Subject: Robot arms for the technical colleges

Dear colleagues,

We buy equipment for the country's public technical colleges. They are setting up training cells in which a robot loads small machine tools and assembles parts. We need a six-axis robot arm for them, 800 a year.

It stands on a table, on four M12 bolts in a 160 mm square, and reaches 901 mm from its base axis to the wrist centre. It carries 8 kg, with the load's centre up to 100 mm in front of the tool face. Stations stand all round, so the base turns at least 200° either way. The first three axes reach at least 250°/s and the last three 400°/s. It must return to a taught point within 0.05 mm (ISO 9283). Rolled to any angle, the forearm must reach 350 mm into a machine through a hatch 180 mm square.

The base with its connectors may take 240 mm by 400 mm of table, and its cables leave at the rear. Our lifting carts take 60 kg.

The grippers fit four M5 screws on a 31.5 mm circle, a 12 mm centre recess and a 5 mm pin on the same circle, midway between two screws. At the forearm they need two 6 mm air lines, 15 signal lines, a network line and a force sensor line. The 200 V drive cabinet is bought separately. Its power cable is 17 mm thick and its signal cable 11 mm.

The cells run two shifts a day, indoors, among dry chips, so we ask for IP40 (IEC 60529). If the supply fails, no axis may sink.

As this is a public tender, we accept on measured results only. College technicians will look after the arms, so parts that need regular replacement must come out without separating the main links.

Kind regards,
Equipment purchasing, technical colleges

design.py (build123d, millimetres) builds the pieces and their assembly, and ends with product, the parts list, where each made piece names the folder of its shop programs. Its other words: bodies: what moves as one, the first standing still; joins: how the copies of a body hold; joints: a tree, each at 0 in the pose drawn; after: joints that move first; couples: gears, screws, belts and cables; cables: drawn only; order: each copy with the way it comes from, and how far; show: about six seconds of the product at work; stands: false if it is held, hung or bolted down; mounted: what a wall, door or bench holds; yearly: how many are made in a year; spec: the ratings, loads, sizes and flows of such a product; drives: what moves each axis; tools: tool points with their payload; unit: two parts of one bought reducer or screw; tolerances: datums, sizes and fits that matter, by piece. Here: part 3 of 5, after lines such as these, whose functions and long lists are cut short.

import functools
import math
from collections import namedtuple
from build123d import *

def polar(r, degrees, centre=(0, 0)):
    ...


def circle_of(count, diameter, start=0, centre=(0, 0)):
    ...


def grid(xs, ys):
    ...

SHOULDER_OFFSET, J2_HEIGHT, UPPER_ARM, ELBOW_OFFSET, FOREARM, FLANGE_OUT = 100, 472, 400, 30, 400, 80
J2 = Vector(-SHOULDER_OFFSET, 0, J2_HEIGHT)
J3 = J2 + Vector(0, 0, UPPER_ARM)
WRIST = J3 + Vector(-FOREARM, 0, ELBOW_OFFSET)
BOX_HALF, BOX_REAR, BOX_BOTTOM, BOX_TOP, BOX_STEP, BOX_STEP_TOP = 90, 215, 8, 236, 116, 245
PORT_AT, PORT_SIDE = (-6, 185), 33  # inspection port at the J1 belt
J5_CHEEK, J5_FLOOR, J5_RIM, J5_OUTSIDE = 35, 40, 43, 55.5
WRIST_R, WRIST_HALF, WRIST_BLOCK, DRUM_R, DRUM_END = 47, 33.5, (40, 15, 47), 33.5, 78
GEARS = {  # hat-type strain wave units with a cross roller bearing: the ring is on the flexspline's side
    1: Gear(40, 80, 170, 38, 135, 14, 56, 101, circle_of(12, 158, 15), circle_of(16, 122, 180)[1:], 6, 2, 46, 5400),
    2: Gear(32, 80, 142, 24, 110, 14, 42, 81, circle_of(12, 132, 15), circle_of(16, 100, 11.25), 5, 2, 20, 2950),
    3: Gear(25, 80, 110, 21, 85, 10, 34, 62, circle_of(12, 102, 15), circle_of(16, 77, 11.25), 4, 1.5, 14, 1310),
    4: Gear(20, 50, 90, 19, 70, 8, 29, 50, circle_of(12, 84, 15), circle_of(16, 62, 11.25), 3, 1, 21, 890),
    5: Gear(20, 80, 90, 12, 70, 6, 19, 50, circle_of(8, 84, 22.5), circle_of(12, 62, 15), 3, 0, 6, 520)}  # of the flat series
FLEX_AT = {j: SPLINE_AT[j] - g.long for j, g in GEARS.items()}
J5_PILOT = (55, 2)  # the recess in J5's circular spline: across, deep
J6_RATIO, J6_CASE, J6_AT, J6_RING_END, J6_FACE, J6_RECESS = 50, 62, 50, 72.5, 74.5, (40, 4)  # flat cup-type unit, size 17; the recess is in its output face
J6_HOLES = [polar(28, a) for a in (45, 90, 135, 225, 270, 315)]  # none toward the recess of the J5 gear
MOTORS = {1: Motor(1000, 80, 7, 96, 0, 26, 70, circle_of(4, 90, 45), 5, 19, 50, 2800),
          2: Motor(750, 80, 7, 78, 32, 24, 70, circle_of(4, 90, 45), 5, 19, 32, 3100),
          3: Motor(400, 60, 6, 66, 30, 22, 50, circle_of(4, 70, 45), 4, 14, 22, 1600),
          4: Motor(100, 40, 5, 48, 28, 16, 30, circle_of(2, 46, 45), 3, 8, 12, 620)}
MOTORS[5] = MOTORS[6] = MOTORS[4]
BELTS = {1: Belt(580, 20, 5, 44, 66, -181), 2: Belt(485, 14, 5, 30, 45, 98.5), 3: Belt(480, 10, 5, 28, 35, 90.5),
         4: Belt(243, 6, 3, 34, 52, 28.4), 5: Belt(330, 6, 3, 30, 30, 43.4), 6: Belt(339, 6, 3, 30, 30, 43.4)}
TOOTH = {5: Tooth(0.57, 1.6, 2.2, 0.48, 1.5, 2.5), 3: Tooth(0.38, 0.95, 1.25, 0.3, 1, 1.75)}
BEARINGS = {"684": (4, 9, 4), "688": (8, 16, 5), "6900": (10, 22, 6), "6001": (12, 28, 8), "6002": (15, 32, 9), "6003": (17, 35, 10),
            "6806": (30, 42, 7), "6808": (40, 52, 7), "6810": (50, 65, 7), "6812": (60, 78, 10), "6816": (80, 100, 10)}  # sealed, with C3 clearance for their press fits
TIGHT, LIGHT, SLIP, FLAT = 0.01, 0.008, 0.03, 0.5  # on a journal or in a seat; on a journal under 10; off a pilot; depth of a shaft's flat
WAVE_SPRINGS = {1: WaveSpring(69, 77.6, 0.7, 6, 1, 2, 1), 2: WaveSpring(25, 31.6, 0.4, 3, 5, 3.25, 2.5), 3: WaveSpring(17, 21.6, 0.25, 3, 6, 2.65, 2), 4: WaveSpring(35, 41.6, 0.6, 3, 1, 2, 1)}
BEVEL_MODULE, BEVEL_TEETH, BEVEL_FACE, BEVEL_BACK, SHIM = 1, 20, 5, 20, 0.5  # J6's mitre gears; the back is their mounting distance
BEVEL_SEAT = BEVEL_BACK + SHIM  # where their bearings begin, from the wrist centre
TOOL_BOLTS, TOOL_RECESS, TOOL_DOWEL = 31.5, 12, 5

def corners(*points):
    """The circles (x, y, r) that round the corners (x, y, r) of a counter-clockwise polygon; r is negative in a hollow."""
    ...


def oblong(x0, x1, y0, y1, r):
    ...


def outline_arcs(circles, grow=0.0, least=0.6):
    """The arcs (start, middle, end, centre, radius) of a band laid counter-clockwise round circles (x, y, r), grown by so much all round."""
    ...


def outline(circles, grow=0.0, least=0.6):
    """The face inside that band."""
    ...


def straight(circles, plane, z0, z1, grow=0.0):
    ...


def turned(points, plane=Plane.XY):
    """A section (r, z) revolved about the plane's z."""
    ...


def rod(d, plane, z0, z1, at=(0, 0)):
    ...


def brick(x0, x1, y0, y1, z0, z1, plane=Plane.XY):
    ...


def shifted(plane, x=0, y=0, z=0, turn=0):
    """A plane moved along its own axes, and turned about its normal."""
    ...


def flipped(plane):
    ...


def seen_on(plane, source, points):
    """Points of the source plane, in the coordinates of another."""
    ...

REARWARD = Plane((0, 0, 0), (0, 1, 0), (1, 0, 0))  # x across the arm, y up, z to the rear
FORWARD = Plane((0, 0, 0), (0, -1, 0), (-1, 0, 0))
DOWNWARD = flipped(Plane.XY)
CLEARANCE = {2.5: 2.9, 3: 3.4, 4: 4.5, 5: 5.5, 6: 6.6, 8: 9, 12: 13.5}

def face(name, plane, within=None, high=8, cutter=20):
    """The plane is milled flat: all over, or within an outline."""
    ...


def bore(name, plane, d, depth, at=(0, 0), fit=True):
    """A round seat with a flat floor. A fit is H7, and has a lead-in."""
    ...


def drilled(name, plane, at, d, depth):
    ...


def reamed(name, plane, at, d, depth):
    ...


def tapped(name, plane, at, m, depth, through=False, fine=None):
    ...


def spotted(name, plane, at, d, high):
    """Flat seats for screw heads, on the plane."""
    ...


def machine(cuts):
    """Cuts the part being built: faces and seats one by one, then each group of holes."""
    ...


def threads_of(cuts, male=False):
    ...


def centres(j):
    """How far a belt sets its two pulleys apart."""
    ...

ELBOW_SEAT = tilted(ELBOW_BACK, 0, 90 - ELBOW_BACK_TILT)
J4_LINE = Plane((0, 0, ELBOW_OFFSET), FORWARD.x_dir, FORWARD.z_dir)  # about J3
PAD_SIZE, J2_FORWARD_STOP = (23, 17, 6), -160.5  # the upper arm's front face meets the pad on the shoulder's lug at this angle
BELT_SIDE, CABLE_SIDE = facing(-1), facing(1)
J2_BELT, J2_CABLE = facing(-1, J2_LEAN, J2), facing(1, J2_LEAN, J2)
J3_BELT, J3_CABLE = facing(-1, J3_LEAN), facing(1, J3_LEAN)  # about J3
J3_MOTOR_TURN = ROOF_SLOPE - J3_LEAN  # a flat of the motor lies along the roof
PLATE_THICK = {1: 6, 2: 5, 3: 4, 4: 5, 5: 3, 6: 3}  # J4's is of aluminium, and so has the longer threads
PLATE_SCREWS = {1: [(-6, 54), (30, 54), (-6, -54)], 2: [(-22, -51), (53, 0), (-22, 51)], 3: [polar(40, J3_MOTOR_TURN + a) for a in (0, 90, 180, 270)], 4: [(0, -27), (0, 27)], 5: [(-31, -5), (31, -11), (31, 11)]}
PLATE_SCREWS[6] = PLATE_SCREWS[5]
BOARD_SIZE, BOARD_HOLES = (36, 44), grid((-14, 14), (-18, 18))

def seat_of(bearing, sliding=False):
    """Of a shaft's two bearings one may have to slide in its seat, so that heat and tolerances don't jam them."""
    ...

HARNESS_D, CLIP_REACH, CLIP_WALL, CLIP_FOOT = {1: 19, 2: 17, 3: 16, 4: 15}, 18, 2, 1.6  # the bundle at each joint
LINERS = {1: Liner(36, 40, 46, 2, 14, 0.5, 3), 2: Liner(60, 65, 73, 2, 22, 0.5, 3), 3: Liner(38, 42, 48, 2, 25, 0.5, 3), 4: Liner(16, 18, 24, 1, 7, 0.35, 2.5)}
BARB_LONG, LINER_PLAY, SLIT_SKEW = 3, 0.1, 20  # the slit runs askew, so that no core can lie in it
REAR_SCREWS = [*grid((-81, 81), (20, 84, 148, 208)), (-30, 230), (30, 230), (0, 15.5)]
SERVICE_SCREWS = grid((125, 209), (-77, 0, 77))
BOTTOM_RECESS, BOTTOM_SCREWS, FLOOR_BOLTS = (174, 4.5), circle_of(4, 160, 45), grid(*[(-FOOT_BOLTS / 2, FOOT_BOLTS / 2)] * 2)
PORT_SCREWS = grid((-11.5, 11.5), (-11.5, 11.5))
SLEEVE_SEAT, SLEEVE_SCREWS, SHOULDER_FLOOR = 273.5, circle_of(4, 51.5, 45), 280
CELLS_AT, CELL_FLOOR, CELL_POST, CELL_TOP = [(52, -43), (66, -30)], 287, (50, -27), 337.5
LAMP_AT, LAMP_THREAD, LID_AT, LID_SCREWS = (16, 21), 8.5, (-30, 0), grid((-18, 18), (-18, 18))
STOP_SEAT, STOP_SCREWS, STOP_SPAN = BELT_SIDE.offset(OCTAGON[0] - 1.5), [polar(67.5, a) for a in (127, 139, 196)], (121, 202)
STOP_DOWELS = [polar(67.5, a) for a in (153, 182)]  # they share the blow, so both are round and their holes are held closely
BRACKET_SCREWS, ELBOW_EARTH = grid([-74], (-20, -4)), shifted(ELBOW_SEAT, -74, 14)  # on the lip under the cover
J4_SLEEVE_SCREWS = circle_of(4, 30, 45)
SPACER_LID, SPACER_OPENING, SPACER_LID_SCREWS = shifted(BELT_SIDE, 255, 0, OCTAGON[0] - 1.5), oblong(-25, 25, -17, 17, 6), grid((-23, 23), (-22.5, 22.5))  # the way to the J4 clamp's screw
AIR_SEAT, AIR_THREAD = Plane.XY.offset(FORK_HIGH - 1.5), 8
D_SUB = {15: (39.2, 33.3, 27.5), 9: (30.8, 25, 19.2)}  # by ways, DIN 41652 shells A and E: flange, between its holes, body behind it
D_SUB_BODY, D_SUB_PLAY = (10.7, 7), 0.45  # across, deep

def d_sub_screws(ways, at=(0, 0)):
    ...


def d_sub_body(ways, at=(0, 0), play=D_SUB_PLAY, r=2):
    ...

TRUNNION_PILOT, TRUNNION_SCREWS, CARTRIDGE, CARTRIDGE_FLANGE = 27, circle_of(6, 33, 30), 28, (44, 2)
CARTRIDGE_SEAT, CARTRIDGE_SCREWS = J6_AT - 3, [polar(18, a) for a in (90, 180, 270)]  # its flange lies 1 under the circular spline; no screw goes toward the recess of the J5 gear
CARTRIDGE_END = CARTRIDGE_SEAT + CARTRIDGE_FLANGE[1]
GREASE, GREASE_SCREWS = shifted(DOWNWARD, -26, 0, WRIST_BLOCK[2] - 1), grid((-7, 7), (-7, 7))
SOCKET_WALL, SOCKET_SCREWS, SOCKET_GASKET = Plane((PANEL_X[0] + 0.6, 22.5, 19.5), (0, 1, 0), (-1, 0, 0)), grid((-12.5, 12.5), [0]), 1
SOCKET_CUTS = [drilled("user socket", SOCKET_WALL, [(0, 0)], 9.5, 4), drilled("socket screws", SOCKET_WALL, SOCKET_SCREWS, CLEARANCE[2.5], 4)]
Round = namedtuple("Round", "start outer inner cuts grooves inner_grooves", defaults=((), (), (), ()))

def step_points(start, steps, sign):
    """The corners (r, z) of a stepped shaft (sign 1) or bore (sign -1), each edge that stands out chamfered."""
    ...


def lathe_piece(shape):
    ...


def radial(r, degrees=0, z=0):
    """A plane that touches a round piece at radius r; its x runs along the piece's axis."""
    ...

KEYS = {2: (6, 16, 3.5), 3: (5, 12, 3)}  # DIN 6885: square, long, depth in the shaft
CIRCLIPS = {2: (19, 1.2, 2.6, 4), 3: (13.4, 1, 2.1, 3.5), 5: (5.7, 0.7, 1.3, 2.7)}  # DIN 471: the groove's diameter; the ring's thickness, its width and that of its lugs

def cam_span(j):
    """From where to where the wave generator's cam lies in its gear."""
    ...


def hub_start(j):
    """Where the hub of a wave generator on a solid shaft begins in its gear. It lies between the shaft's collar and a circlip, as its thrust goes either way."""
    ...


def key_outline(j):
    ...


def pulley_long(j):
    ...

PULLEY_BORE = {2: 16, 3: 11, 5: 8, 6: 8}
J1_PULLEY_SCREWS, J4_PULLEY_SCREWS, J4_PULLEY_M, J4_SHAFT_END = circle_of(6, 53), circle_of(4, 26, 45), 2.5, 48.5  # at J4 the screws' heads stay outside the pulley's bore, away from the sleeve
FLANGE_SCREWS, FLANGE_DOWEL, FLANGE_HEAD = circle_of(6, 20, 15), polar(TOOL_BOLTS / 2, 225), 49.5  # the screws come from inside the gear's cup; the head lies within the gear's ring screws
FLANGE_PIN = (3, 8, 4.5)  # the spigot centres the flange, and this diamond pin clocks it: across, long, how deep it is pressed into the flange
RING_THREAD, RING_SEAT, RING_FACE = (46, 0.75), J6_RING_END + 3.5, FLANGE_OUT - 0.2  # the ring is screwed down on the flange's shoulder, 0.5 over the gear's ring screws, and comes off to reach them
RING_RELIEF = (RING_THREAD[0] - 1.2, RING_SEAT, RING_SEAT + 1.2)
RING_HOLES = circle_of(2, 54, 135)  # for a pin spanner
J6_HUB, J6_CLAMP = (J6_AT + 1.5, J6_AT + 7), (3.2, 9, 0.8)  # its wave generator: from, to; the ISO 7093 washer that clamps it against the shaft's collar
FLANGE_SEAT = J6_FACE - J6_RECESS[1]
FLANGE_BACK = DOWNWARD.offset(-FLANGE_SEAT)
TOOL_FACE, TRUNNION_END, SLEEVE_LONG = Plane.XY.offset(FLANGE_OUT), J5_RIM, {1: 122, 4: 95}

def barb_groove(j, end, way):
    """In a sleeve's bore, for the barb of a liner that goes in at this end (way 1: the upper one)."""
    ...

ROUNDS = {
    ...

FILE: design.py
    "J6 cartridge": Round(BEVEL_SEAT, [(22, 32), (CARTRIDGE - SLIP / 2, CARTRIDGE_SEAT), (CARTRIDGE_FLANGE[0], CARTRIDGE_END)], [(seat_of("688"), BEVEL_SEAT + 5), (14, CARTRIDGE_END - 5), (seat_of("688"), CARTRIDGE_END)],
                          [drilled("screws", Plane.XY.offset(CARTRIDGE_END), CARTRIDGE_SCREWS, CLEARANCE[3], CARTRIDGE_FLANGE[1] + 0.5)]),
    "Wrist trunnion": Round(BEVEL_SEAT, [(TRUNNION_PILOT - SLIP / 2, WRIST_HALF), (43, J5_RIM - 7), (40 + TIGHT, TRUNNION_END)], [(seat_of("688"), BEVEL_SEAT + 5), (14, TRUNNION_END - 6.5), (seat_of("688"), TRUNNION_END)],
                            [spotted("screw heads", Plane.XY.offset(TRUNNION_END - 3), TRUNNION_SCREWS, 5, 3), drilled("screws", Plane.XY.offset(TRUNNION_END - 3), TRUNNION_SCREWS, CLEARANCE[2.5], 7)]),

    "Tool flange": Round(FLANGE_SEAT, [(J6_RECESS[0] - SLIP / 2, J6_FACE + 0.3), (FLANGE_HEAD, RING_SEAT), (RING_THREAD[0], FLANGE_OUT)], [(TOOL_RECESS, FLANGE_OUT)],
                         [tapped("tool screws", TOOL_FACE, circle_of(4, TOOL_BOLTS), 5, FLANGE_OUT - FLANGE_SEAT, True), reamed("tool dowel", TOOL_FACE, [polar(TOOL_BOLTS / 2, 45)], TOOL_DOWEL, 7),
                          tapped("gear screws", FLANGE_BACK, seen_on(FLANGE_BACK, Plane.XY, FLANGE_SCREWS), 4, 6.6), reamed("gear dowel", FLANGE_BACK, seen_on(FLANGE_BACK, Plane.XY, [FLANGE_DOWEL]), FLANGE_PIN[0], FLANGE_PIN[2])], [RING_RELIEF]),
    "Flange ring": Round(RING_SEAT, [(J6_CASE - 0.6, RING_FACE)], [(RING_THREAD[0], RING_FACE)], [drilled("spanner holes", Plane.XY.offset(RING_FACE), RING_HOLES, 2.5, 2)]),
    "J1 sleeve": Round(0, [(62 - 2 * SLIP, 2.5), (44, SLEEVE_LONG[1])], [(LINERS[1].outside, SLEEVE_LONG[1])], [drilled("screws", DOWNWARD, SLEEVE_SCREWS, CLEARANCE[3], 3)],
                       inner_grooves=[barb_groove(1, SLEEVE_LONG[1], 1)]),
    "J4 sleeve": Round(0, [(37, 2), (20 - SLIP, SLEEVE_LONG[4])], [(LINERS[4].outside, SLEEVE_LONG[4])], [drilled("screws", DOWNWARD, J4_SLEEVE_SCREWS, CLEARANCE[3], 2.5)],
                       inner_grooves=[barb_groove(4, 0, -1), barb_groove(4, SLEEVE_LONG[4], 1)]),
    "J4 pulley spacer": Round(BELTS[4].at + pulley_long(4) - 1, [(34 - SLIP, J4_SHAFT_END + 1.5)], [(21, J4_SHAFT_END), (30, J4_SHAFT_END + 1.5)], [drilled("screws", Plane.XY.offset(J4_SHAFT_END), J4_PULLEY_SCREWS, J4_PULLEY_M + 0.2, 14)])}


def make_j2_input_shaft():
    return lathe_piece(ROUNDS["J2 input shaft"])


def make_j3_input_shaft():
    return lathe_piece(ROUNDS["J3 input shaft"])


def make_j5_input_shaft():
    return lathe_piece(ROUNDS["J5 input shaft"])


def make_j5_bearing_holder():
    """Its spigot passes through the fork into the circular spline, and so centres the gear, the fork and the input shaft on each other."""
    return lathe_piece(ROUNDS["J5 bearing holder"])


def make_j6_input_shaft():
    return lathe_piece(ROUNDS["J6 input shaft"])


def make_j6_gear_shaft():
    return lathe_piece(ROUNDS["J6 gear shaft"])


def make_j6_cartridge():
    return lathe_piece(ROUNDS["J6 cartridge"])


def make_wrist_trunnion():
    return lathe_piece(ROUNDS["Wrist trunnion"])


def make_tool_flange():
    return lathe_piece(ROUNDS["Tool flange"])


def make_flange_ring():
    return lathe_piece(ROUNDS["Flange ring"])


def make_j1_sleeve():
    return lathe_piece(ROUNDS["J1 sleeve"])


def make_j4_sleeve():
    return lathe_piece(ROUNDS["J4 sleeve"])


def make_j4_pulley_spacer():
    return lathe_piece(ROUNDS["J4 pulley spacer"])


def liner_section(j):
    """The outside (r, z) from the barb's tip to the flange's face, and the radius of both mouths. The flange lies on z = 0."""
    liner = LINERS[j]
    r, barb, catch = (liner.outside - LINER_PLAY) / 2, liner.outside / 2 + liner.barb, BARB_LONG - liner.long
    return [(r - 0.2, -liner.long), (barb, catch - 0.8), (barb, catch), (r, catch), (r, 0), (liner.flange / 2, 0), (liner.flange / 2, liner.thick)], (liner.outside - liner.bore) / 4


def liner_slit(j):
    liner = LINERS[j]
    plane, half = radial(liner.bore / 2 - 2, 0, (liner.thick - liner.long) / 2), (liner.long + liner.thick) / 2 / math.cos(math.radians(SLIT_SKEW)) + 1
    return face("slit", plane, [(*polar(s * half, SLIT_SKEW), liner.slit / 2) for s in (-1, 1)], (liner.flange - liner.bore) / 2 + 2.5, liner.slit - 0.5)


def make_liner(j, slit=True):
    """Squeezed shut by hand, it passes its bore."""
    liner, (outside, mouth) = LINERS[j], liner_section(j)
    with BuildPart() as bush:
        with BuildSketch(Plane.XZ) as section:
            Polygon((liner.bore / 2, -liner.long), *outside, (liner.bore / 2, liner.thick), align=None)
            fillet(section.vertices().group_by(Axis.X)[0], mouth)
        revolve(axis=Axis.Z)
        machine([liner_slit(j)] if slit else [])
    return bush.part


# ================================================================ plates: laser cut, then drilled and tapped
Plate = namedtuple("Plate", "thick shape openings cuts", defaults=((),))


def holes(points, d):
    return [[(x, y, d / 2)] for x, y in points]


def slots(points, m, play):
    """Slots along x, in which a motor is moved to tension its belt."""
    return [[(x - play, y, CLEARANCE[m] / 2), (x + play, y, CLEARANCE[m] / 2)] for x, y in points]


PLATE_M = {1: 6, 2: 5, 3: 4, 4: 4, 5: 3, 6: 3}
BRAKE_POSTS, BRAKE_SCREWS, BRAKE_LIFT, BRAKE = [(12, -45), (44, 0), (12, 45)], circle_of(3, 62), 30, (72, 21)
BRAKE_DOWELS, BRAKE_SPIGOT, BRAKE_PLATE = grid([24], (-39, 39)), (40, 2), 4  # motor and brake sit in bored pilots, and two dowels line the plates up: 0.12 in all, for a gap of 0.3 at the brake's hub
BRAKE_SEAT, BORING_STOCK = Plane.XY.offset(BRAKE_PLATE), 0.6  # the stock is left a side, in a laser-cut hole
MOTOR_TURN = {1: -90, 2: 90, 3: J3_MOTOR_TURN, 4: -90, 5: 0, 6: 0}  # the side on which each motor has its plugs


def motor_holes(j):
    return seen_on(Plane.XY, shifted(Plane.XY, turn=MOTOR_TURN[j]), MOTORS[j].holes)


def motor_plate(j, shape):
    thick = PLATE_THICK[j]
    return Plate(thick, shape, [[(0, 0, MOTORS[j].pilot / 2 + 0.1)], *slots(PLATE_SCREWS[j], PLATE_M[j], 1 if j > 2 else 2)], [tapped("motor screws", Plane.XY.offset(thick), motor_holes(j), MOTORS[j].m, thick, True)])


def j1_motor_plate(shape):
    """It also carries the brake, so its pilot is bored and its dowel holes are reamed, in one clamping."""
    thick, motor = PLATE_THICK[1], MOTORS[1]
    return Plate(thick, shape, [[(0, 0, motor.pilot / 2 - BORING_STOCK)], *slots(PLATE_SCREWS[1], PLATE_M[1], 2)],
                 [bore("motor pilot", DOWNWARD, motor.pilot, thick + 0.5), reamed("brake dowels", DOWNWARD, BRAKE_DOWELS, 5, thick + 1),
                  tapped("motor screws", DOWNWARD, motor_holes(1), motor.m, thick, True), tapped("brake posts", DOWNWARD, BRAKE_POSTS, 4, thick, True)])


PANEL_THICK, SUB_THICK, LID_THICK = 3, 2, 1.5
CONTROLLER_CABLES = {"Power": 17, "Signal": 11}
GLANDS_AT, SUB_SCREWS = grid([-51], (109, 70.5)), grid((-70, -24), (50, 130))
AIR_INLETS, ROUND_SOCKETS, D_SUBS = grid((-60, -36), [208]), grid((-58, -32), [33]), {15: (-60, 167), 9: (-38, 167)}
HEAT_BLOCK, HEAT_AT, HEAT_SCREWS = (20, 40, 76), (4, 94), grid([4], (72, 116))
D_SUB_SCREWS = [point for ways, at in D_SUBS.items() for point in d_sub_screws(ways, at)]
PLATES = {
    "J1 motor plate": j1_motor_plate(corners((-44, -44, 6), (-20, -63, 6), (51, -63, 6), (51, 63, 6), (-20, 63, 6), (-44, 44, 6))),
    "J2 motor plate": motor_plate(2, [(33, -33, 10), (53, 0, 8.5), (33, 33, 10), (-22, 50, 9), (-35, 31, 9), (-35, -31, 9), (-22, -50, 9)]),
    "J3 motor plate": motor_plate(3, [(0, 0, 47)]),
    "J4 motor plate": motor_plate(4, [(16.3, -16.3, 4.5), (16.3, 16.3, 4.5), (0, 27, 7), (-16.3, 16.3, 4.5), (-16.3, -16.3, 4.5), (0, -27, 7)]),
    "Wrist motor plate": motor_plate(5, [(-31, -5, 6), (-16.3, -16.3, 4.2), (12, -14.5, 6), (31, -11, 6), (31, 11, 6), (16.3, 16.3, 4.2), (0, 0, 20.4)]),
    "Brake plate": Plate(BRAKE_PLATE, [*[(*at, 6) for at in sorted(BRAKE_POSTS + BRAKE_DOWELS, key=lambda p: p[1])], (0, 0, 37)], [[(0, 0, BRAKE_SPIGOT[0] / 2 - BORING_STOCK)], *holes(BRAKE_POSTS, CLEARANCE[4])],
                         [bore("brake pilot", BRAKE_SEAT, BRAKE_SPIGOT[0], BRAKE_PLATE + 0.5), reamed("dowels", BRAKE_SEAT, BRAKE_DOWELS, 5, BRAKE_PLATE + 1), tapped("brake screws", BRAKE_SEAT, BRAKE_SCREWS, 4, BRAKE_PLATE, True)]),
    "Connector plate": Plate(PANEL_THICK, oblong(-87, 87, 10.5, 235, 4), [oblong(-69, -32, 54, 126, 14), *holes(REAR_SCREWS, CLEARANCE[4]), *holes(AIR_INLETS + ROUND_SOCKETS, 12.3), *holes(HEAT_SCREWS, CLEARANCE[5]),
                                                                         *[d_sub_body(ways, at) for ways, at in D_SUBS.items()]],
                             [tapped("sub-plate screws", Plane.XY.offset(PANEL_THICK), SUB_SCREWS, 3, PANEL_THICK, True), tapped("D-sub screws", Plane.XY.offset(PANEL_THICK), D_SUB_SCREWS, 3, PANEL_THICK, True)]),
    "Gland plate": Plate(SUB_THICK, oblong(-76, -18, 44, 136, 4), [*holes(GLANDS_AT, 25.3), *holes(SUB_SCREWS, CLEARANCE[3])]),
    "Service cover": Plate(LID_THICK, oblong(BOX_STEP + 3, BOX_REAR, -85, 85, 4), holes(SERVICE_SCREWS, CLEARANCE[4])),
    "Bottom cover": Plate(LID_THICK, [(0, 0, BOTTOM_RECESS[0] / 2 - 0.5)], holes(BOTTOM_SCREWS, CLEARANCE[4])),
    "Port cover": Plate(LID_THICK, oblong(*[s * PORT_SIDE / 2 for s in (-1, 1, -1, 1)], 3), holes(PORT_SCREWS, CLEARANCE[3])),
    "Elbow lid": Plate(LID_THICK, oblong(-24, 24, -24, 24, 4), holes(LID_SCREWS, CLEARANCE[3])),
    "Spacer lid": Plate(LID_THICK, oblong(-29, 29, -27, 27, 4), holes(SPACER_LID_SCREWS, CLEARANCE[3])),
    "Grease cover": Plate(SUB_THICK, oblong(-11.5, 11.5, -11.5, 11.5, 3), holes(GREASE_SCREWS, CLEARANCE[3])),
    "Socket plate": Plate(LID_THICK, corners((-7.6, -27, 1), (5, -25, 12), (11, 0, 50), (5, 25, 12), (-7.6, 27, 1)), [d_sub_body(15)], [drilled("screws", Plane.XY.offset(LID_THICK), d_sub_screws(15), 3.2, 2)]),
    "Cell strap": Plate(SUB_THICK, [(*CELLS_AT[0], 7), (*CELLS_AT[1], 7), (*CELL_POST, 5.5)], holes([CELL_POST], CLEARANCE[3]))}


def make_plate(name, machined=True):
    plate = PLATES[name]
    with BuildPart() as piece:
        with BuildSketch():
            add(outline(plate.shape))
            add([outline(opening) for opening in plate.openings], mode=Mode.SUBTRACT)
        extrude(amount=plate.thick)
        machine(plate.cuts if machined else [])
    return piece.part


BRACKET = (2, 2, -80, -52, 22, (-2, 26))  # thick, bend radius, from x, to the outside of its leg, how long the leg is, y from and to
BRACKET_SEAT = flipped(ELBOW_SEAT.offset(BRACKET[0]))
BRACKET_HOLES, BRACKET_CLIP = seen_on(BRACKET_SEAT, ELBOW_SEAT, BRACKET_SCREWS), shifted(REARWARD, CLIP_REACH, 15, BRACKET[3], -90)


def make_cable_bracket():
    """Holds the harness in the elbow, on the way to the J4 sleeve. The screws' heads bear on z = 0, and z points into the elbow."""
    t, r, x0, x1, leg, (y0, y1) = BRACKET
    with BuildPart() as bracket:
        with BuildSketch(Plane.XZ.offset(-y1)) as section:
            Polygon((x0, 0), (x1, 0), (x1, leg), (x1 - t, leg), (x1 - t, t), (x0, t), align=None)
            fillet(section.vertices().sort_by_distance((x1, 0, 0))[0], r + t)
            fillet(section.vertices().sort_by_distance((x1 - t, t, 0))[0], r)
        extrude(amount=y1 - y0)
        machine([drilled("screws", Plane.XY.offset(t), BRACKET_HOLES, CLEARANCE[4], t + 1), *BRACKET_CUTS])
    return bracket.part


BRACKET_CUTS = [drilled("clip screw", BRACKET_CLIP, [(0, 0)], CLEARANCE[4], BRACKET[0] + 1)]


# ================================================================ milled pieces
HEAT_CUTS = [tapped("screws", Plane.XY.offset(HEAT_BLOCK[0]), seen_on(shifted(Plane.XY, *HEAT_AT), Plane.XY, HEAT_SCREWS), 5, 14.8)]


def make_heat_block():
    """Leads the J1 motor's heat to the connector plate."""
    thick, wide, high = HEAT_BLOCK
    with BuildPart() as block:
        with BuildSketch():
            Rectangle(wide, high)
        extrude(amount=thick)
        machine(HEAT_CUTS)
    return block.part


STOP_THICK = 9
STOP_OUTLINE = [(*polar(67.5, STOP_SPAN[0] + 6), 7.3), (0, 0, 74.7), (*polar(67.5, STOP_SPAN[1] - 6), 7.3), (0, 0, -60.1)]
STOP_CUTS = [spotted("screw heads", Plane.XY.offset(STOP_THICK - 4.3), STOP_SCREWS, 7.5, 4.3), drilled("screws", Plane.XY.offset(STOP_THICK - 4.3), STOP_SCREWS, CLEARANCE[4], 5.2),
             reamed("dowels", DOWNWARD, seen_on(DOWNWARD, Plane.XY, STOP_DOWELS), 6, 5.8)]


def make_j3_stop():
    """The crescent on the elbow whose ends meet the stop pad, just past each end of J3's range."""
    with BuildPart() as stop:
        with BuildSketch():
            add(outline(STOP_OUTLINE))
        extrude(amount=STOP_THICK)
        machine(STOP_CUTS)
    return stop.part


BOARD_THICK = 1.6
BOARD_PLUGS = {"signal": (-11.5, 0), **{f"encoder {k + 1}": (x, y) for k, (y, x) in enumerate(grid((-7, 1, 9), (0, 11.5)))},
               "forearm gyro": (-4.9, 17.5), "shoulder gyro": (4.9, 17.5), "lamp": (-7, -17.5), "cell 1": (0, -17.5), "cell 2": (7, -17.5)}  # upright and keyed, on the battery board; the cells' are of another series than the rest
GYRO_PLUG = (0, 18.5)  # lying, at the edge of a gyro board


def make_board():
    """The battery board and the gyro boards have one outline, and stack."""
    with BuildPart() as board:
        with BuildSketch():
            Rectangle(*BOARD_SIZE)
            with Locations(*BOARD_HOLES):
                Circle(1.6, mode=Mode.SUBTRACT)
        extrude(amount=BOARD_THICK)
    return board.part


# ================================================================ bought pieces, modelled simply
def ring(inside, outside, z0, z1):
    return turned([(inside / 2, z0), (outside / 2, z0), (outside / 2, z1), (inside / 2, z1)])


def revolved(section, cuts=(), less=(), more=()):
    with BuildPart() as piece:
        with BuildSketch(Plane.XZ):
            Polygon(*section, align=None)
        revolve(axis=Axis.Z)
        for solid in more:
            add(solid)
        for solid in less:
            add(solid, mode=Mode.SUBTRACT)
        machine(cuts)
    return piece.part


def hexagon(af, z0, z1):
    return Solid.extrude(Face(Wire.make_polygon([(x, y, z0) for x, y in circle_of(6, af / math.cos(math.pi / 6))])), (0, 0, z1 - z0))


CAP_HEAD = {2.5: (4.5, 2), 3: (5.5, 2.5), 4: (7, 3), 5: (8.5, 4), 6: (10, 5), 12: (18, 10)}  # across, key
WASHERS = {3: (3.2, 7, 0.5), 4: (4.3, 9, 0.8), 5: (5.3, 10, 1), 6: (6.4, 12, 1.6), 12: (13, 24, 2.5)}


@functools.cache
def screw(standard, m, long):
    shank = [(0, -long), (0.38 * m, -long), (m / 2, 0.12 * m - long), (m / 2, 0)]
    if standard == "ISO4762":
        r, key = CAP_HEAD[m][0] / 2, CAP_HEAD[m][1]
        return revolved([*shank, (r, 0), (r, 0.9 * m), (r - 0.1 * m, m), (0, m)], less=[hexagon(key, 0.45 * m, m)])
    if standard == "ISO7380":
        return revolved([*shank, (0.95 * m, 0), (0.95 * m, 0.08 * m), (0.86 * m, 0.22 * m), (0.66 * m, 0.41 * m), (0.39 * m, 0.55 * m), (0, 0.55 * m)], less=[hexagon(0.62 * m, 0.2 * m, m)])
    if standard == "ISO7045":
        r, h = {2.5: (2.5, 2.1), 3: (2.8, 2.4), 4: (4, 3.1)}[m]
        return revolved([*shank, (r, 0), (r, 0.45 * h), (0.85 * r, 0.77 * h), (0.6 * r, h), (0, h)], less=[brick(-a, a, -b, b, 0.4 * h, h) for a, b in ((0.5 * r, 0.4), (0.4, 0.5 * r))])
    return revolved([*shank, (0, 0)], less=[hexagon(m / 2, -0.39 * long, 0)])


@functools.cache
def washer(m):
    return ring(*WASHERS[m][:2], 0, WASHERS[m][2])


@functools.cache
def dowel(d, long):
    return revolved([(0, 0), (0.4 * d, 0), (d / 2, 0.1 * d), (d / 2, long - 0.1 * d), (0.4 * d, long), (0, long)])


DOWEL_LONG, DOWEL_SHANK = 12, 6.5  # the pins between the links, and how deep they are pressed in
DIAMOND_PLAY, DIAMOND_FLANK = 0.02, 30  # a diamond pin's head under its hole, and its flanks to the line through the lands
DIAMOND_PRESS, DIAMOND_LAND = 0.003, 1 / 6  # for each mm of diameter: its p6 shank over its hole, and the width of its lands


@functools.cache
def diamond_pin(d, long=DOWEL_LONG, shank=DOWEL_SHANK):
    """A locating pin whose head is relieved to two lands: it holds along y, and gives way along x."""
    r, land, slope = (d - DIAMOND_PLAY) / 2, DIAMOND_LAND * d / 2, math.tan(math.radians(DIAMOND_FLANK))
    tip, tight = math.sqrt(r ** 2 - land ** 2) + land / slope, d * (1 + DIAMOND_PRESS) / 2
    with BuildPart() as pin:
        add(turned([(0, 0), (0.4 * d, 0), (tight, 0.1 * d), (tight, shank), (r, shank), (r, long - 0.1 * d), (0.4 * d, long), (0, long)]))
        with BuildSketch(Plane.XY.offset(shank)):
            Circle(d)
            Polygon((tip * slope, 0), (0, tip), (-tip * slope, 0), (0, -tip), align=None, mode=Mode.SUBTRACT)
        extrude(amount=long - shank, mode=Mode.SUBTRACT)
    return pin.part


@functools.cache
def bearing_ring(name, outer):
    """On the large bearings the balls' track is the ridge between the rings."""
    bore, outside, wide = BEARINGS[name]
    (a, b, c, d), e = (bore / 2 + (outside - bore) / 2 * f for f in (0, 0.32, 0.8, 1)), min(0.3, wide / 20)
    track = lambda play: [(b + play, 0.3 * wide), (b + play + 0.2 * wide, 0.5 * wide), (b + play, 0.7 * wide)] * (bore > 25)
    if outer:
        return revolved([(b + 0.05, 0.3), (c, 0.3), (c, 0), (d - e, 0), (d, e), (d, wide - e), (d - e, wide), (c, wide), (c, wide - 0.3), (b + 0.05, wide - 0.3), *track(0.05)[::-1]])
    return revolved([(a, e), (a + e, 0), (b, 0), *track(0), (b, wide), (a + e, wide), (a, wide - e)])


def o_ring(bore, cord):
    return Solid.make_torus((bore + cord) / 2, cord / 2)


def gear_sizes(j):
    """Radius of the raceway and its depth, the flexspline's flange, and the O-rings' bores on the flexspline and on the circular spline."""
    gear = GEARS[j]
    race, (outer, inner) = gear.spline_d / 2 + 1, (math.hypot(*h[0]) - CLEARANCE[gear.m] / 2 for h in (gear.ring_holes, gear.spline_holes))
    return race, 0.6 * (outer - race), 3 if j < 4 else 2, round(race + outer - gear.cord), round(gear.cup / 2 + inner - gear.cord)


def groove(bore, cord, z0, z1):
    return [ring(bore - 0.4 * cord, bore + 2.4 * cord, z0, z1)] if cord else []


def ring_holes(j):
    gear = GEARS[j]
    return [drilled("screws", Plane.XY.offset(gear.ring), gear.ring_holes, CLEARANCE[gear.m], gear.ring)]


def flexspline(j):
    gear, (race, _, flange, bore, _) = GEARS[j], gear_sizes(j)
    r, cup = gear.outside / 2 - SLIP / 2, gear.cup / 2
    return revolved([(race, 0), (r - 0.3, 0), (r, 0.3), (r, flange), (race, flange), (race, 1.6), (cup, 1.6), (cup, gear.long - 1), (cup - 0.8, gear.long - 1), (cup - 0.8, 0.8), (race, 0.8)], ring_holes(j), groove(bore, gear.cord, 0, 0.78 * gear.cord))


def output_ring_cuts(j):
    gear = GEARS[j]
    return [tapped("screws", Plane.XY.offset(gear.long - gear.spline), gear.spline_holes, gear.m, 7)]


def output_bearing(j, outer):
    """The two rings of the cross roller bearing; the rollers' track is the ridge between them."""
    gear, (race, deep, flange, _, _) = GEARS[j], gear_sizes(j)
    middle, r = (flange + gear.ring) / 2, gear.outside / 2 - SLIP / 2
    track = lambda play: [(race + play, middle - deep), (race + deep + play, middle), (race + play, middle + deep)]
    if outer:
        return revolved([(race + 0.1, flange), *track(0.1), (race + 0.1, gear.ring), (r, gear.ring), (r, flange)], ring_holes(j))
    return revolved([(gear.cup / 2 + 1, flange + 0.5), (race, flange + 0.5), *track(0), (race, gear.long - gear.spline), (gear.cup / 2 + 1, gear.long - gear.spline)], output_ring_cuts(j))


def circular_spline(j):
    gear = GEARS[j]
    r, z0, z1 = gear.spline_d / 2 - SLIP / 2, gear.long - gear.spline, gear.long
    return revolved([(gear.cup / 2 + 0.1, z0), (r, z0), (r, z1 - 0.3), (r - 0.3, z1), (gear.cup / 2 + 0.1, z1)], [drilled("screws", Plane.XY.offset(z1), gear.spline_holes, CLEARANCE[gear.m], gear.spline),
                     *[bore("pilot", Plane.XY.offset(z1), *J5_PILOT)] * (j == 5)], groove(gear_sizes(j)[4], gear.cord, z1 - 0.78 * gear.cord, z1))


HOLLOW = {1: ("6812", -12, 12), 4: ("6806", -8, 8)}  # hollow wave generators: bearing, and its far sides from the gear's faces
HOLLOW_CUTS = {1: [tapped("pulley screws", Plane.XY.offset(GEARS[1].long + 20), J1_PULLEY_SCREWS, 4, 10)], 4: [tapped("pulley screws", DOWNWARD.offset(FLEX_AT[4] - J4_SHAFT_END), J4_PULLEY_SCREWS, J4_PULLEY_M, 6.5)]}


def cam_section(cup, z0, z1):
    """The cam's rim with its thin ball bearing, from below to above."""
    r, w = cup / 2 - 0.9, z1 - z0
    return [(r - 0.8 * w, z0), (r - 0.8 * w, z0 + 0.1 * w), (r - 0.15 * w, z0 + 0.1 * w), (r - 0.15 * w, z0), (r, z0), (r, z1), (r - 0.15 * w, z1), (r - 0.15 * w, z1 - 0.1 * w), (r - 0.8 * w, z1 - 0.1 * w), (r - 0.8 * w, z1)]


def d_bore(d, z0, z1):
    return rod(d, Plane.XY, z0, z1) - brick(d / 2 - FLAT, d, -d, d, z0, z1)


def wave_generator(j):
    """Each has its hub bored to order. Those with a solid shaft are pressed on it, over a key or a flat."""
    gear, (z0, z1) = GEARS[j], cam_span(j)
    r, cam, hub = gear.bore / 2, cam_section(gear.cup, z0, z1), hub_start(j)
    if j in HOLLOW:
        name, below, above = HOLLOW[j]
        d, _, wide = BEARINGS[name]
        start, end = (below, gear.long + 20) if j == 1 else (J4_SHAFT_END - FLEX_AT[4], gear.long + above)
        lower = step_points(start, [*[(d - SLIP / 2, below)] * (j == 4), (d + TIGHT, below + wide), (d + 3, z0)], 1)
        upper = step_points(z1, [(d + 3, gear.long + above - wide), (d + TIGHT, gear.long + above), *[(d - SLIP / 2, end)] * (j == 1)], 1)
        return revolved([(r, start), *lower[:-2], (d / 2 + 1.5, z0), *cam, (d / 2 + 1.5, z1), *upper[2:], (r, end)], HOLLOW_CUTS[j])
    if j in KEYS:
        wide, _, deep = KEYS[j]
        return revolved([(r, hub), (r + 7, hub), (r + 7, z0), *cam, (r, z1)], less=[brick(0, r - deep + wide + 0.2, -wide / 2, wide / 2, hub, z1)])
    return revolved([(0, hub), (6, hub), (6, z0), *cam, (0, z1)], less=[d_bore(gear.bore, 0, z1)])


J6_CUP, J6_SPLINE, J6_RACE, J6_BOSS = 43, 7, 22.5, (62, 64)  # the boss is the bottom of the cup: from, to
J6_FLANGE_HOLES = drilled("flange screws", Plane.XY.offset(FLANGE_SEAT), FLANGE_SCREWS, CLEARANCE[4], FLANGE_SEAT - J6_BOSS[0])


def j6_gear(part):
    """The cup-type unit in the wrist's drum, from the wrist centre along J6."""
    r, cup, z0, z1, (inside, outside), middle = J6_CASE / 2 - SLIP / 2, J6_CUP / 2, J6_AT, J6_AT + J6_SPLINE, J6_BOSS, J6_RING_END - 4.5
    screws = [drilled("screws", Plane.XY.offset(J6_RING_END), J6_HOLES, 3.2, J6_RING_END - z0)]
    track = lambda play: [(J6_RACE + play, middle - 2.5), (J6_RACE + 2.5 + play, middle), (J6_RACE + play, middle + 2.5)]
    if part == "circular spline":
        return revolved([(cup + 0.1, z0), (r - 0.3, z0), (r, z0 + 0.3), (r, z1), (cup + 0.1, z1)], screws)
    if part == "outer ring":
        return revolved([(J6_RACE + 0.1, z1), *track(0.1), (J6_RACE + 0.1, J6_RING_END), (r, J6_RING_END), (r, z1)], screws)
    if part == "inner ring":
        return revolved([(0, outside), (J6_RACE, outside), *track(0), (J6_RACE, J6_FACE), (0, J6_FACE)],
                        [bore("recess", Plane.XY.offset(J6_FACE), *J6_RECESS), J6_FLANGE_HOLES, reamed("dowel", Plane.XY.offset(FLANGE_SEAT), [FLANGE_DOWEL], FLANGE_PIN[0], 4)])
    if part == "flexspline":
        return revolved([(0, inside), (14, inside), (14, inside + 0.7), (cup - 0.8, inside + 0.7), (cup - 0.8, z0 + 1), (cup, z0 + 1), (cup, outside - 0.5), (14, outside - 0.5), (14, outside), (0, outside)], [J6_FLANGE_HOLES])
    return revolved([(0, J6_HUB[0]), *cam_section(J6_CUP, *J6_HUB), (0, J6_HUB[1])], less=[d_bore(6, z0, z1 + 1)])


def motor_plugs(j):
    """Where the power plug and the encoder plug lie on a motor's side, along its axis."""
    motor = MOTORS[j]
    return [-motor.stator - (motor.brake or motor.encoder) * f for f in (0.28, 0.76)]


@functools.cache
def motor_part(j, part):
    """The flange face is z = 0, and the shaft points up."""
    motor = MOTORS[j]
    side, back, shaft = motor.side, -motor.stator - motor.brake, motor.shaft / 2
    plugs = [brick(0.3 * side, side / 2, -0.13 * side, 0.13 * side, z - w, z + w) for z, w in zip(motor_plugs(j), (6, 4.5))]
    if part == "stator":
        square, bolts = corners(*[(x * side / 2, y * side / 2, side / 6) for x, y in ((1, -1), (1, 1), (-1, 1), (-1, -1))]), circle_of(4, 2 * math.hypot(*motor.holes[0]), 45)
        with BuildPart() as stator:
            extrude(outline(square), amount=motor.stator, dir=(0, 0, -1))
            add(rod(motor.pilot - SLIP, Plane.XY, 0, 2.5))
            add([straight([(x, y, CAP_HEAD[motor.m][0] / 2 + 0.7), (1.5 * x, 1.5 * y, side / 3)], Plane.XY, -motor.flange, -motor.stator) for x, y in bolts], mode=Mode.SUBTRACT)
            add([rod(2 * shaft + 0.1, Plane.XY, -motor.stator, 3), rod(0.52 * side + 1, Plane.XY, 9 - motor.stator, -12)], mode=Mode.SUBTRACT)
            machine([drilled("screws", Plane.XY, motor.holes, CLEARANCE[motor.m], motor.flange)])
        return stator.part
    if part == "brake":
        return revolved([(shaft + 0.3, -motor.stator), (0.42 * side, -motor.stator), (0.42 * side, back), (shaft + 0.3, back), (shaft + 0.3, back + 5), (0.27 * side + 0.5, back + 5), (0.27 * side + 0.5, back + 9.4), (shaft + 0.3, back + 9.4)], more=plugs)
    if part == "encoder":
        r, end = 0.33 * side, back - motor.encoder
        return revolved([(0, end), (r - 2, end), (r, end + 2), (r, back), (r - 2.5, back), (r - 2.5, end + 6), (0, end + 6)], more=[] if motor.brake else plugs)
    disc = [(shaft, back + 5.2), (0.27 * side, back + 5.2), (0.27 * side, back + 9.2), (shaft, back + 9.2)] if motor.brake else []
    return revolved([(0, back - 9), (0.24 * side, back - 9), (0.24 * side, back - 7), (shaft, back - 7), *disc, (shaft, 9.2 - motor.stator), (0.26 * side, 9.2 - motor.stator), (0.26 * side, -12.2), (shaft, -12.2), (shaft, 3), (shaft - 0.008, 3),
                     (shaft - 0.008, motor.shaft_long - 0.4), (shaft - 0.4, motor.shaft_long), (0, motor.shaft_long)], less=[brick(shaft - FLAT, side, -side, side, 3.2, 99)])


def j1_brake(disc):
    r, high = BRAKE[0] / 2, BRAKE[1]
    if disc:
        return revolved([(0, 0.5), (14, 0.5), (14, 3), (25, 3), (25, 7), (14, 7), (14, 13), (0, 13)], less=[d_bore(MOTORS[1].shaft, 0, 14)])
    spigot, deep = (BRAKE_SPIGOT[0] - SLIP) / 2, BRAKE_SPIGOT[1]
    return revolved([(14.3, -deep), (spigot - 0.3, -deep), (spigot, 0.3 - deep), (spigot, 0), (r, 0), (r, high), (14.3, high), (14.3, 7.2), (25.5, 7.2), (25.5, 2.8), (14.3, 2.8)], [drilled("screws", Plane.XY.offset(high), BRAKE_SCREWS, CLEARANCE[4], high)])


# ---------------------------------------------------------------- hobbed HTD pulleys, bored to order. Each has one flange: a belt lies between that of the motor's pulley and that of the gear's
Pulley = namedtuple("Pulley", "joint teeth bore recess screws", defaults=(None, ()))
PULLEYS = {"J1 motor pulley": Pulley(1, BELTS[1].small, MOTORS[1].shaft), "J1 gear pulley": Pulley(1, BELTS[1].large, GEARS[1].bore, (60, 2, 4), J1_PULLEY_SCREWS),
           "J2 motor pulley": Pulley(2, BELTS[2].small, MOTORS[2].shaft), "J2 gear pulley": Pulley(2, BELTS[2].large, PULLEY_BORE[2]),
           "J3 motor pulley": Pulley(3, BELTS[3].small, MOTORS[3].shaft), "J3 gear pulley": Pulley(3, BELTS[3].large, PULLEY_BORE[3]),
           "J4 motor pulley": Pulley(4, BELTS[4].small, MOTORS[4].shaft), "J4 gear pulley": Pulley(4, BELTS[4].large, GEARS[4].bore, (34, 1, J4_PULLEY_M), J4_PULLEY_SCREWS),
           "Wrist pulley": Pulley(5, BELTS[5].small, PULLEY_BORE[5])}
SET_SCREW = {5: (5, 10), 3: (3, 6)}  # by pitch: thread, length


def tip_radius(teeth, pitch):
    return round(teeth * pitch / math.pi / 2 - TOOTH[pitch].cord, 2)


def pulley_cuts(name):
    """Screws through the pulley, or two set screws in the roots of grooves: one on the shaft's flat, one a quarter turn on."""
    spec = PULLEYS[name]
    pitch, long = BELTS[spec.joint].pitch, pulley_long(spec.joint)
    if spec.recess:
        return [drilled("screws", Plane.XY.offset(long), spec.screws, spec.recess[2] + (0.5 if pitch == 5 else 0.2), long + 0.5)]
    tip = tip_radius(spec.teeth, pitch)
    return [tapped("set screw", radial(tip, 360 * k / spec.teeth, (long + TOOTH[pitch].flange) / 2), [(0, 0)], SET_SCREW[pitch][0], tip - spec.bore / 2, True) for k in (0, spec.teeth // 4)]


@functools.cache
def pulley(name):
    """The flange lies on z = 0. The grooves are ISO 13050's H5M and H3M, with their flared mouths."""
    spec = PULLEYS[name]
    pitch, long = BELTS[spec.joint].pitch, pulley_long(spec.joint)
    tooth, tip = TOOTH[pitch], tip_radius(spec.teeth, pitch)
    mouth = math.degrees(math.asin((tooth.groove + tooth.tip + 0.02) / (tip - tooth.tip)))
    groove = [(tip - tooth.tip, -mouth, tooth.tip), (tip - tooth.deep + tooth.groove, 0, -tooth.groove), (tip - tooth.tip, mouth, tooth.tip)]
    with BuildPart() as wheel:
        extrude(outline([(*polar(at, 360 * k / spec.teeth + a), r) for k in range(spec.teeth) for at, a, r in groove], least=0), amount=long, dir=(0, 0, 1))
        add(rod(round(2 * (tip + tooth.high)), Plane.XY, 0, tooth.flange))
        add(turned([(0, 0), *step_points(0, [*([spec.recess[:2]] if spec.recess else []), (spec.bore, long)], -1), (0, long)]), mode=Mode.SUBTRACT)
        machine(pulley_cuts(name))
    return wheel.part

# ---------------------------------------------------------------- the mitre gears of J6, hardened and ground: the apex is the origin. Their spiral teeth are drawn straight
BEVEL_CONE = BEVEL_MODULE * BEVEL_TEETH / math.sqrt(2)
BEVEL_TIP, BEVEL_ROOT, BEVEL_PLAY, BEVEL_HUB = 0.85 * BEVEL_MODULE, 1.1 * BEVEL_MODULE, 0.05, 16
BEVEL_CUTS = [tapped("set screw", radial(BEVEL_HUB / 2, a, BEVEL_BACK - 4.5), [(0, 0)], 3, 4, True) for a in (0, 90)]


def on_cone(along, high):
    """(r, z) of a point so far along the pitch cone, and so high above it at the heel."""
    return tuple((BEVEL_CONE + s * high) * along / BEVEL_CONE / math.sqrt(2) for s in (1, -1))


def bevel_gap():
    """One tooth space: the involute of the back cone's spur gear, running to the apex."""
    pressure, base = math.radians(20), BEVEL_CONE * math.cos(math.radians(20))
    involute = lambda r: math.tan(a := math.acos(min(base / r, 1))) - a
    half = lambda r: (math.pi * BEVEL_MODULE + BEVEL_PLAY) / 4 / BEVEL_CONE + involute(r) - (math.tan(pressure) - pressure)
    flank = [(r * math.cos(half(r)) - BEVEL_CONE, r * math.sin(half(r))) for r in (BEVEL_CONE + h * BEVEL_MODULE for h in (-0.65, 0.1, 1.1))]
    sections = []
    for along in (BEVEL_CONE - BEVEL_FACE - 2, BEVEL_CONE + 1):
        point = lambda high, side: Vector(on_cone(along, high)[0], side * along / BEVEL_CONE, on_cone(along, high)[1])
        (left, right), root = ([point(h, s * w) for h, w in flank] for s in (1, -1)), [point(-BEVEL_ROOT, s * (flank[0][1] - 0.04)) for s in (1, -1)]
        sections.append(Wire([Edge.make_line(root[0], left[0]), Edge.make_three_point_arc(*left), Edge.make_line(left[2], right[2]), Edge.make_three_point_arc(*right[::-1]), Edge.make_line(right[0], root[1]), Edge.make_line(root[1], root[0])]))
    return Solid.make_loft(sections, ruled=True)


def bevel_gear():
    front, back, gap = on_cone(BEVEL_CONE - BEVEL_FACE, BEVEL_TIP), on_cone(BEVEL_CONE, -BEVEL_ROOT - 0.8), bevel_gap()
    section = [front, on_cone(BEVEL_CONE, BEVEL_TIP), back, (BEVEL_HUB / 2, back[1]), (BEVEL_HUB / 2, BEVEL_BACK), *step_points(front[1], [(8, BEVEL_BACK)], -1)[::-1]]
    return revolved(section, BEVEL_CUTS, [gap.rotate(Axis.Z, 360 * k / BEVEL_TEETH) for k in range(BEVEL_TEETH)])


# ---------------------------------------------------------------- belts, keys, fittings and plugs
def belt(j):
    """The gear's pulley is at the origin and the motor's along x. Teeth are drawn on the free spans only"""
    spec, span = BELTS[j], centres(j)
    wheels = [(0, 0, tip_radius(spec.large, spec.pitch) + 0.02), (span, 0, tip_radius(spec.small, spec.pitch) + 0.02)]
    with BuildPart() as band:
        with BuildSketch():
            add(outline(wheels, 0.34 * spec.pitch))
            add(outline(wheels), mode=Mode.SUBTRACT)
            arcs = outline_arcs(wheels)
            teeth = [Vector(a[2]) + (Vector(b[0]) - Vector(a[2])).normalized() * spec.pitch * k for a, b in (arcs, arcs[::-1]) for k in range(4, int(math.dist(a[2], b[0]) / spec.pitch) - 3)]
            with Locations(*teeth):
                Circle(0.3 * spec.pitch)
        extrude(amount=spec.wide)
    return band.part


def key(j):
    return straight(key_outline(j), Plane.XY, 0, KEYS[j][0], -0.005)


def circlip(j):
    """As it sits in its groove, with its gap toward +x."""
    d, thick, wide, lug = CIRCLIPS[j]
    eyes = [polar((d + lug) / 2 + 0.05, s * math.degrees(math.asin(1.4 * lug / (d + lug)))) for s in (-1, 1)]
    with BuildPart() as spring_ring:
        with BuildSketch():
            Circle(d / 2 + wide)
            Circle(d / 2, mode=Mode.SUBTRACT)
            with Locations((d / 2, 0)):
                Rectangle(d, 2 * eyes[1][1] - lug / 2, mode=Mode.SUBTRACT)
            with Locations(*eyes):
                Circle(lug / 2)
                Circle(lug / 4.5, mode=Mode.SUBTRACT)
        extrude(amount=thick)
    return spring_ring.part


def post_cuts(m, long):
    return [tapped("screw", Plane.XY.offset(long), [(0, 0)], m, min(long - 1.2, 18))]


def post(m, long):
    """A hexagon spacer with a stud at its foot."""
    return revolved([(0, -6), (m / 2, -6), (m / 2, 0), (0, 0)], more=[hexagon(CAP_HEAD[m][0], 0, long)], less=[rod(m, Plane.XY, long - post_cuts(m, long)[0].depth, long)])


def nut(d, af, high):
    return hexagon(af, 0, high) - rod(d, Plane.XY, 0, high)


def bulkhead(thread, inside, section, hole, more=()):
    """A part that stands on a panel at z = 0, with a threaded neck through it."""
    return revolved([(hole / 2, -inside), (thread / 2, -inside), (thread / 2, 0), *section, (hole / 2, section[-1][1])], more=more)


LinePlug = namedtuple("LinePlug", "ways rating wide high aside")  # aside: its middle from the cable's axis, clear of the J1 motor and its ledge
LINE_PLUGS = {"Power": LinePlug(41, "20 of 250 V 25 A at 5.08 pitch and 21 of 50 V 5 A at 3.5", 30, 36, (-5, -5)), "Signal": LinePlug(18, "50 V 3 A", 15, 24, (0, 0))}
STUB, SOCKET_LONG, PLUG_LONG = 34, 16, 14  # from the gland plate to the socket, and on


def cable_gland(cable):
    """With the end of the controller's cable in it; outside, that is drawn no further."""
    return bulkhead(25, 11, [(15, 0), (15, 18), (17.5, 18), (17.5, 20), (16, 20), (16, 35), (14.5, 38.5), (11, 40.5), (cable / 2, 40.5), (cable / 2, 41)], 0,
                    [nut(28, 31, 8), nut(28, 32.5, 13).moved(Pos(0, 0, 20)), rod(cable, Plane.XY, -STUB - 6, -10)])


def line_plug(name, socket):
    """The socket on the controller's cable, or the harness's plug in it; they meet on z = 0, and a cut corner keys them."""
    plug = LINE_PLUGS[name]
    a, b, middle = plug.wide / 2, plug.high / 2, shifted(Plane.XY, *plug.aside)
    nose, body = corners((1.5 - a, 1.5 - b, 1), (a - 1.5, 1.5 - b, 1), (a - 1.5, b - 6, 1), (a - 6, b - 1.5, 1), (1.5 - a, b - 1.5, 1)), oblong(-a, a, -b, b, 2)
    with BuildPart() as housing:
        add(straight(body, middle, *((0, SOCKET_LONG) if socket else (-PLUG_LONG, 0))))
        add(straight(nose, middle, 0, 8, 0.02 * socket), mode=Mode.SUBTRACT if socket else Mode.ADD)
        add(rod(CONTROLLER_CABLES[name], Plane.XY, SOCKET_LONG - 6, SOCKET_LONG), mode=Mode.SUBTRACT)
    return housing.part


def small_plug():
    """Behind a panel socket; its flat keys it, and it passes the J4 sleeve."""
    return revolved([(0, -10), (3, -10), (4.5, -7), (4.5, 0), (0, 0)], more=[d_bore(6, 0, 5)])


def air_inlet():
    return bulkhead(12, 10, [(7.5, 0), (7.5, 5), (6.5, 5), (6.5, 13), (7, 13), (7, 16)], 6)


def round_socket():
    return bulkhead(12, 10, [(9, 0), (9, 3), (7.5, 3), (7.5, 7), (8.5, 7), (8.5, 15), (6.5, 17)], 0) - d_bore(6.02, -10, -5)


AIR_PORT, AIR_HEAD = 11.5, 10.5  # under and over its seat


def air_elbow():
    """A bulkhead union with a swivel head: one tube is pushed in from below, the other from the front."""
    head, collet = Plane((0, 0, AIR_HEAD), z_dir=(-1, 0, 0)), 2 - AIR_PORT
    return revolved([(0, -AIR_PORT), (5, -AIR_PORT), (5, collet), (4, collet), (4, collet + 1), (5.2, collet + 1), (5.2, -AIR_THREAD), (6, -AIR_THREAD), (6, 0), (3.5, 0), (3.5, 5), (4.5, 5), (4.5, AIR_HEAD + 3), (3, AIR_HEAD + 5), (0, AIR_HEAD + 5)],
                    more=[hexagon(14, 0, 3), rod(10.5, head, 0, 15), rod(11.5, head, 15, 18)], less=[rod(6, Plane.XY, -AIR_PORT, -1), rod(4, Plane.XY, -2, AIR_HEAD + 1), rod(4, head, 0, 6), rod(6, head, 5, 18)])


JACK_POSTS = {"Rear": 5, "User": 8}  # the length of their studs


def jack_post(long):
    """A D-sub's female screw lock: 4-40 UNC inside, for the plug's screw, and an M3 stud that holds the socket."""
    return revolved([(0, -long), (1.15, -long), (1.5, 0.35 - long), (1.5, 0), (0, 0)], more=[hexagon(4.75, 0, 4.8)], less=[rod(2.85, Plane.XY, 0.8, 4.8)])


def d_sub(ways):
    """A socket for crimp contacts, under its dust cap; y runs along it."""
    flange, _, body = (v / 2 for v in D_SUB[ways])
    with BuildPart() as socket:
        extrude(outline(oblong(-6.2, 6.2, -flange, flange, 2)), amount=1.5)
        extrude(outline(corners((-4.6, 0.75 - body, 2), (4.6, 2 - body, 2), (4.6, body - 2, 2), (-4.6, body - 0.75, 2))), amount=6)
        add(straight(d_sub_body(ways, play=0, r=3.3), Plane.XY, -D_SUB_BODY[1], 0))
        machine([drilled("screws", Plane.XY.offset(1.5), d_sub_screws(ways), 3.2, 2)])
    return socket.part


SOCKET_FLANGE = oblong(-15.5, 15.5, -5.8, 5.8, 3.5)


def wrist_socket():
    with BuildPart() as socket:
        add([straight(SOCKET_FLANGE, Plane.XY, 0, 2), straight(oblong(-9.5, 9.5, -5.3, 5.3, 1.5), Plane.XY, 0, 14), rod(9, Plane.XY, -6, 0)])
        add([brick(-6, 6, -3.5, 3.5, 5, 14), d_bore(6.02, -6, -1)], mode=Mode.SUBTRACT)
        machine([drilled("screws", Plane.XY.offset(2), SOCKET_SCREWS, CLEARANCE[2.5], 2.5)])
    return socket.part


def socket_gasket():
    with BuildPart() as gasket:
        extrude(outline(SOCKET_FLANGE, 0.4), amount=SOCKET_GASKET)
        machine([cut._replace(plane=Plane.XY.offset(SOCKET_GASKET)) for cut in SOCKET_CUTS])
    return gasket.part


LAMP_SEAL = 2.5


def lamp():
    with BuildPart() as part:
        Sphere(9, arc_size1=0, align=(Align.CENTER, Align.CENTER, Align.MIN))
        add(rod(8, Plane.XY, -9 - LAMP_SEAL, 0))
    return part.part


def cell():
    return revolved([(0, 0), (6.75, 0), (7.15, 0.5), (7.15, 48.6), (6.75, 49.1), (2.55, 49.1), (2.55, 50.3), (0, 50.3)])


def clip(d):
    """A loop clamp round a bundle that runs along x; its foot lies on z = 0, with the screw at the origin."""
    loop = Plane((0, -CLIP_REACH, d / 2 + CLIP_WALL), z_dir=(1, 0, 0))
    with BuildPart() as clamp:
        add([rod(d + 2 * CLIP_WALL - 0.2, loop, -6, 6), brick(-6, 6, -CLIP_REACH, 0, 0, CLIP_FOOT), rod(12, Plane.XY, 0, CLIP_FOOT)])
        add([rod(d, loop, -6, 6), rod(CLEARANCE[4], Plane.XY, 0, 2)], mode=Mode.SUBTRACT)
    return clamp.part


def ring_terminal():
    """Its barrel takes two wires side by side."""
    barrel = Plane((0, 0, 2.2), (0, 1, 0), (1, 0, 0))
    return revolved([(2.15, 0), (4, 0), (4, 0.8), (2.15, 0.8)], more=[brick(3, 9, -1.8, 1.8, 0, 0.8), straight([(-1.1, 0, 2), (1.1, 0, 2)], barrel, 6, 13)], less=[straight([(-1.1, 0, 1.25), (1.1, 0, 1.25)], barrel, 7, 13)])


def stop_pad():
    return ring(9.6, 16, 0, 9)


def stick_on_pad():
    long, wide, thick = PAD_SIZE
    return straight(oblong(-long / 2, long / 2, -wide / 2, wide / 2, 3.5), Plane.XY, 0, thick)


def wave_washer(j):
    spring = WAVE_SPRINGS[j]
    return ring(spring.bore, spring.outside, 0, spring.fitted)


def preload(j):
    """Of a wave spring as fitted, in N; its nested turns share it."""
    bore, outside, strip, waves, turns, free, fitted = WAVE_SPRINGS[j]
    return round(turns * 206000 * (outside - bore) / 2 * strip ** 3 * waves ** 4 * (free - fitted) * outside / bore / (2.4 * ((outside + bore) / 2) ** 3), -1)


HEAT_SHEET = 4.5  # the motor squeezes it by 1


def thermal_sheet():
    return brick(-HEAT_BLOCK[1] / 2, HEAT_BLOCK[1] / 2, -HEAT_BLOCK[2] / 2, HEAT_BLOCK[2] / 2, 0, HEAT_SHEET)


# ================================================================ every piece: what it is, and where its copies are
Piece = namedtuple("Piece", "spec places")
PIECES = {}
AT_J2, AT_J3, AT_WRIST = Pos(J2), Pos(J3), Pos(WRIST)
WHITE, PHOSPHATED, FLIP = "#dcdde0 paint", "#77756e steel", Rot(180, 0, 0)


def spot(plane, origin=Location(), x=0, y=0, z=0):
    return origin * plane.location * Pos(x, y, z)


def on(body, *places):
    return [(body, place) for place in places]


def made(name, material, finish, places, cuts=(), folder=None, turned_threads=()):
    spec, threads = {"folder": (folder or name).lower().replace(" ", "_"), "material": material, "finish": finish}, [*threads_of(cuts), *turned_threads]
    PIECES[name] = Piece({**spec, **({"threads": threads} if threads else {})}, places)


def bought(name, what, places, finish=None, **more):
    PIECES[name] = Piece({"bought": what, **({"finish": finish} if finish else {}), **more}, places)


def screws(name, standard, m, long, body, place, points=((0, 0),), lift=0):
    """Screws whose heads bear so far above a place; a name may be used at several places."""
    places = on(body, *[place * Pos(x, y, lift) for x, y in points])
    bought(name, f"{standard} M{m:g}x{long}", (PIECES[name].places if name in PIECES else []) + places, "stainless steel" if standard in ("ISO7045", "ISO7380") else "blackened steel")


def male(d, pitch, z0, z1):
    return {"male": True, "d": d, "pitch": pitch, "from": [0, 0, z0], "to": [0, 0, z1]}


def jack_posts(name, body, place, points):
    long = JACK_POSTS[name]
    bought(f"{name} D-sub jack post", f"D-sub jack post, 4-40 UNC inside, stud M3 x {long}", on(body, *[place * Pos(x, y, 1.5) for x, y in points]), "steel", material="brass C360", grams=1, threads=[male(3, 0.5, 0, -long)])


def diamond(name, d, body, place, at, partner, long=DOWEL_LONG, shank=DOWEL_SHANK):
    """It is pressed into what lies under the place, with its lands across the line to its partner: that sets the place, and the diamond pin the angle."""
    turn = math.degrees(math.atan2(at[1] - partner[1], at[0] - partner[0]))
    bought(f"{name} diamond pin", f"diamond locating pin, hardened and ground, {d} p6 x {long}, head {d - DIAMOND_PLAY:g} x {long - shank:g}", on(body, place * Pos(*at, -shank) * Rot(0, 0, turn)), "steel", material="bearing steel 100Cr6")


def pinned(name, d, body, place, points):
    """A round dowel and a diamond pin, which go in together although the distance between their holes scatters."""
    bought(f"{name} dowel", f"ISO2338 {d}x{DOWEL_LONG}", on(body, place * Pos(*points[0], -DOWEL_SHANK)))
    diamond(name, d, body, place, points[1], points[0])


def bearing(name, size, outer_body, inner_body, *places):
    d, outside, wide = BEARINGS[size]
    listed = d <= 25
    for part, body, share in (("outer", outer_body, 0.68), ("inner", inner_body, 0.32)):
        more = {} if listed else {"material": "bearing steel 100Cr6", "grams": round(share * 0.0042 * (outside ** 2 - d ** 2) * wide)}
        bought(f"{name} {part}", f"BEARING {size}" if listed else f"ball bearing {size} 2RS, {d} x {outside} x {wide}", on(body, *places), "steel", **more)


LINKS = ["base", "shoulder", "upper arm", "elbow", "forearm", "wrist", "flange"]
JOINT = {1: spot(DOWNWARD), 2: spot(J2_BELT), 3: spot(J3_BELT, AT_J3), 4: spot(J4_LINE, AT_J3), 5: spot(BELT_SIDE, AT_WRIST), 6: spot(FORWARD, AT_WRIST)}
J6_INPUT = spot(CABLE_SIDE, AT_WRIST)
MOTOR_LINK = {1: "base", 2: "shoulder", 3: "upper arm", 4: "elbow", 5: "forearm", 6: "forearm"}
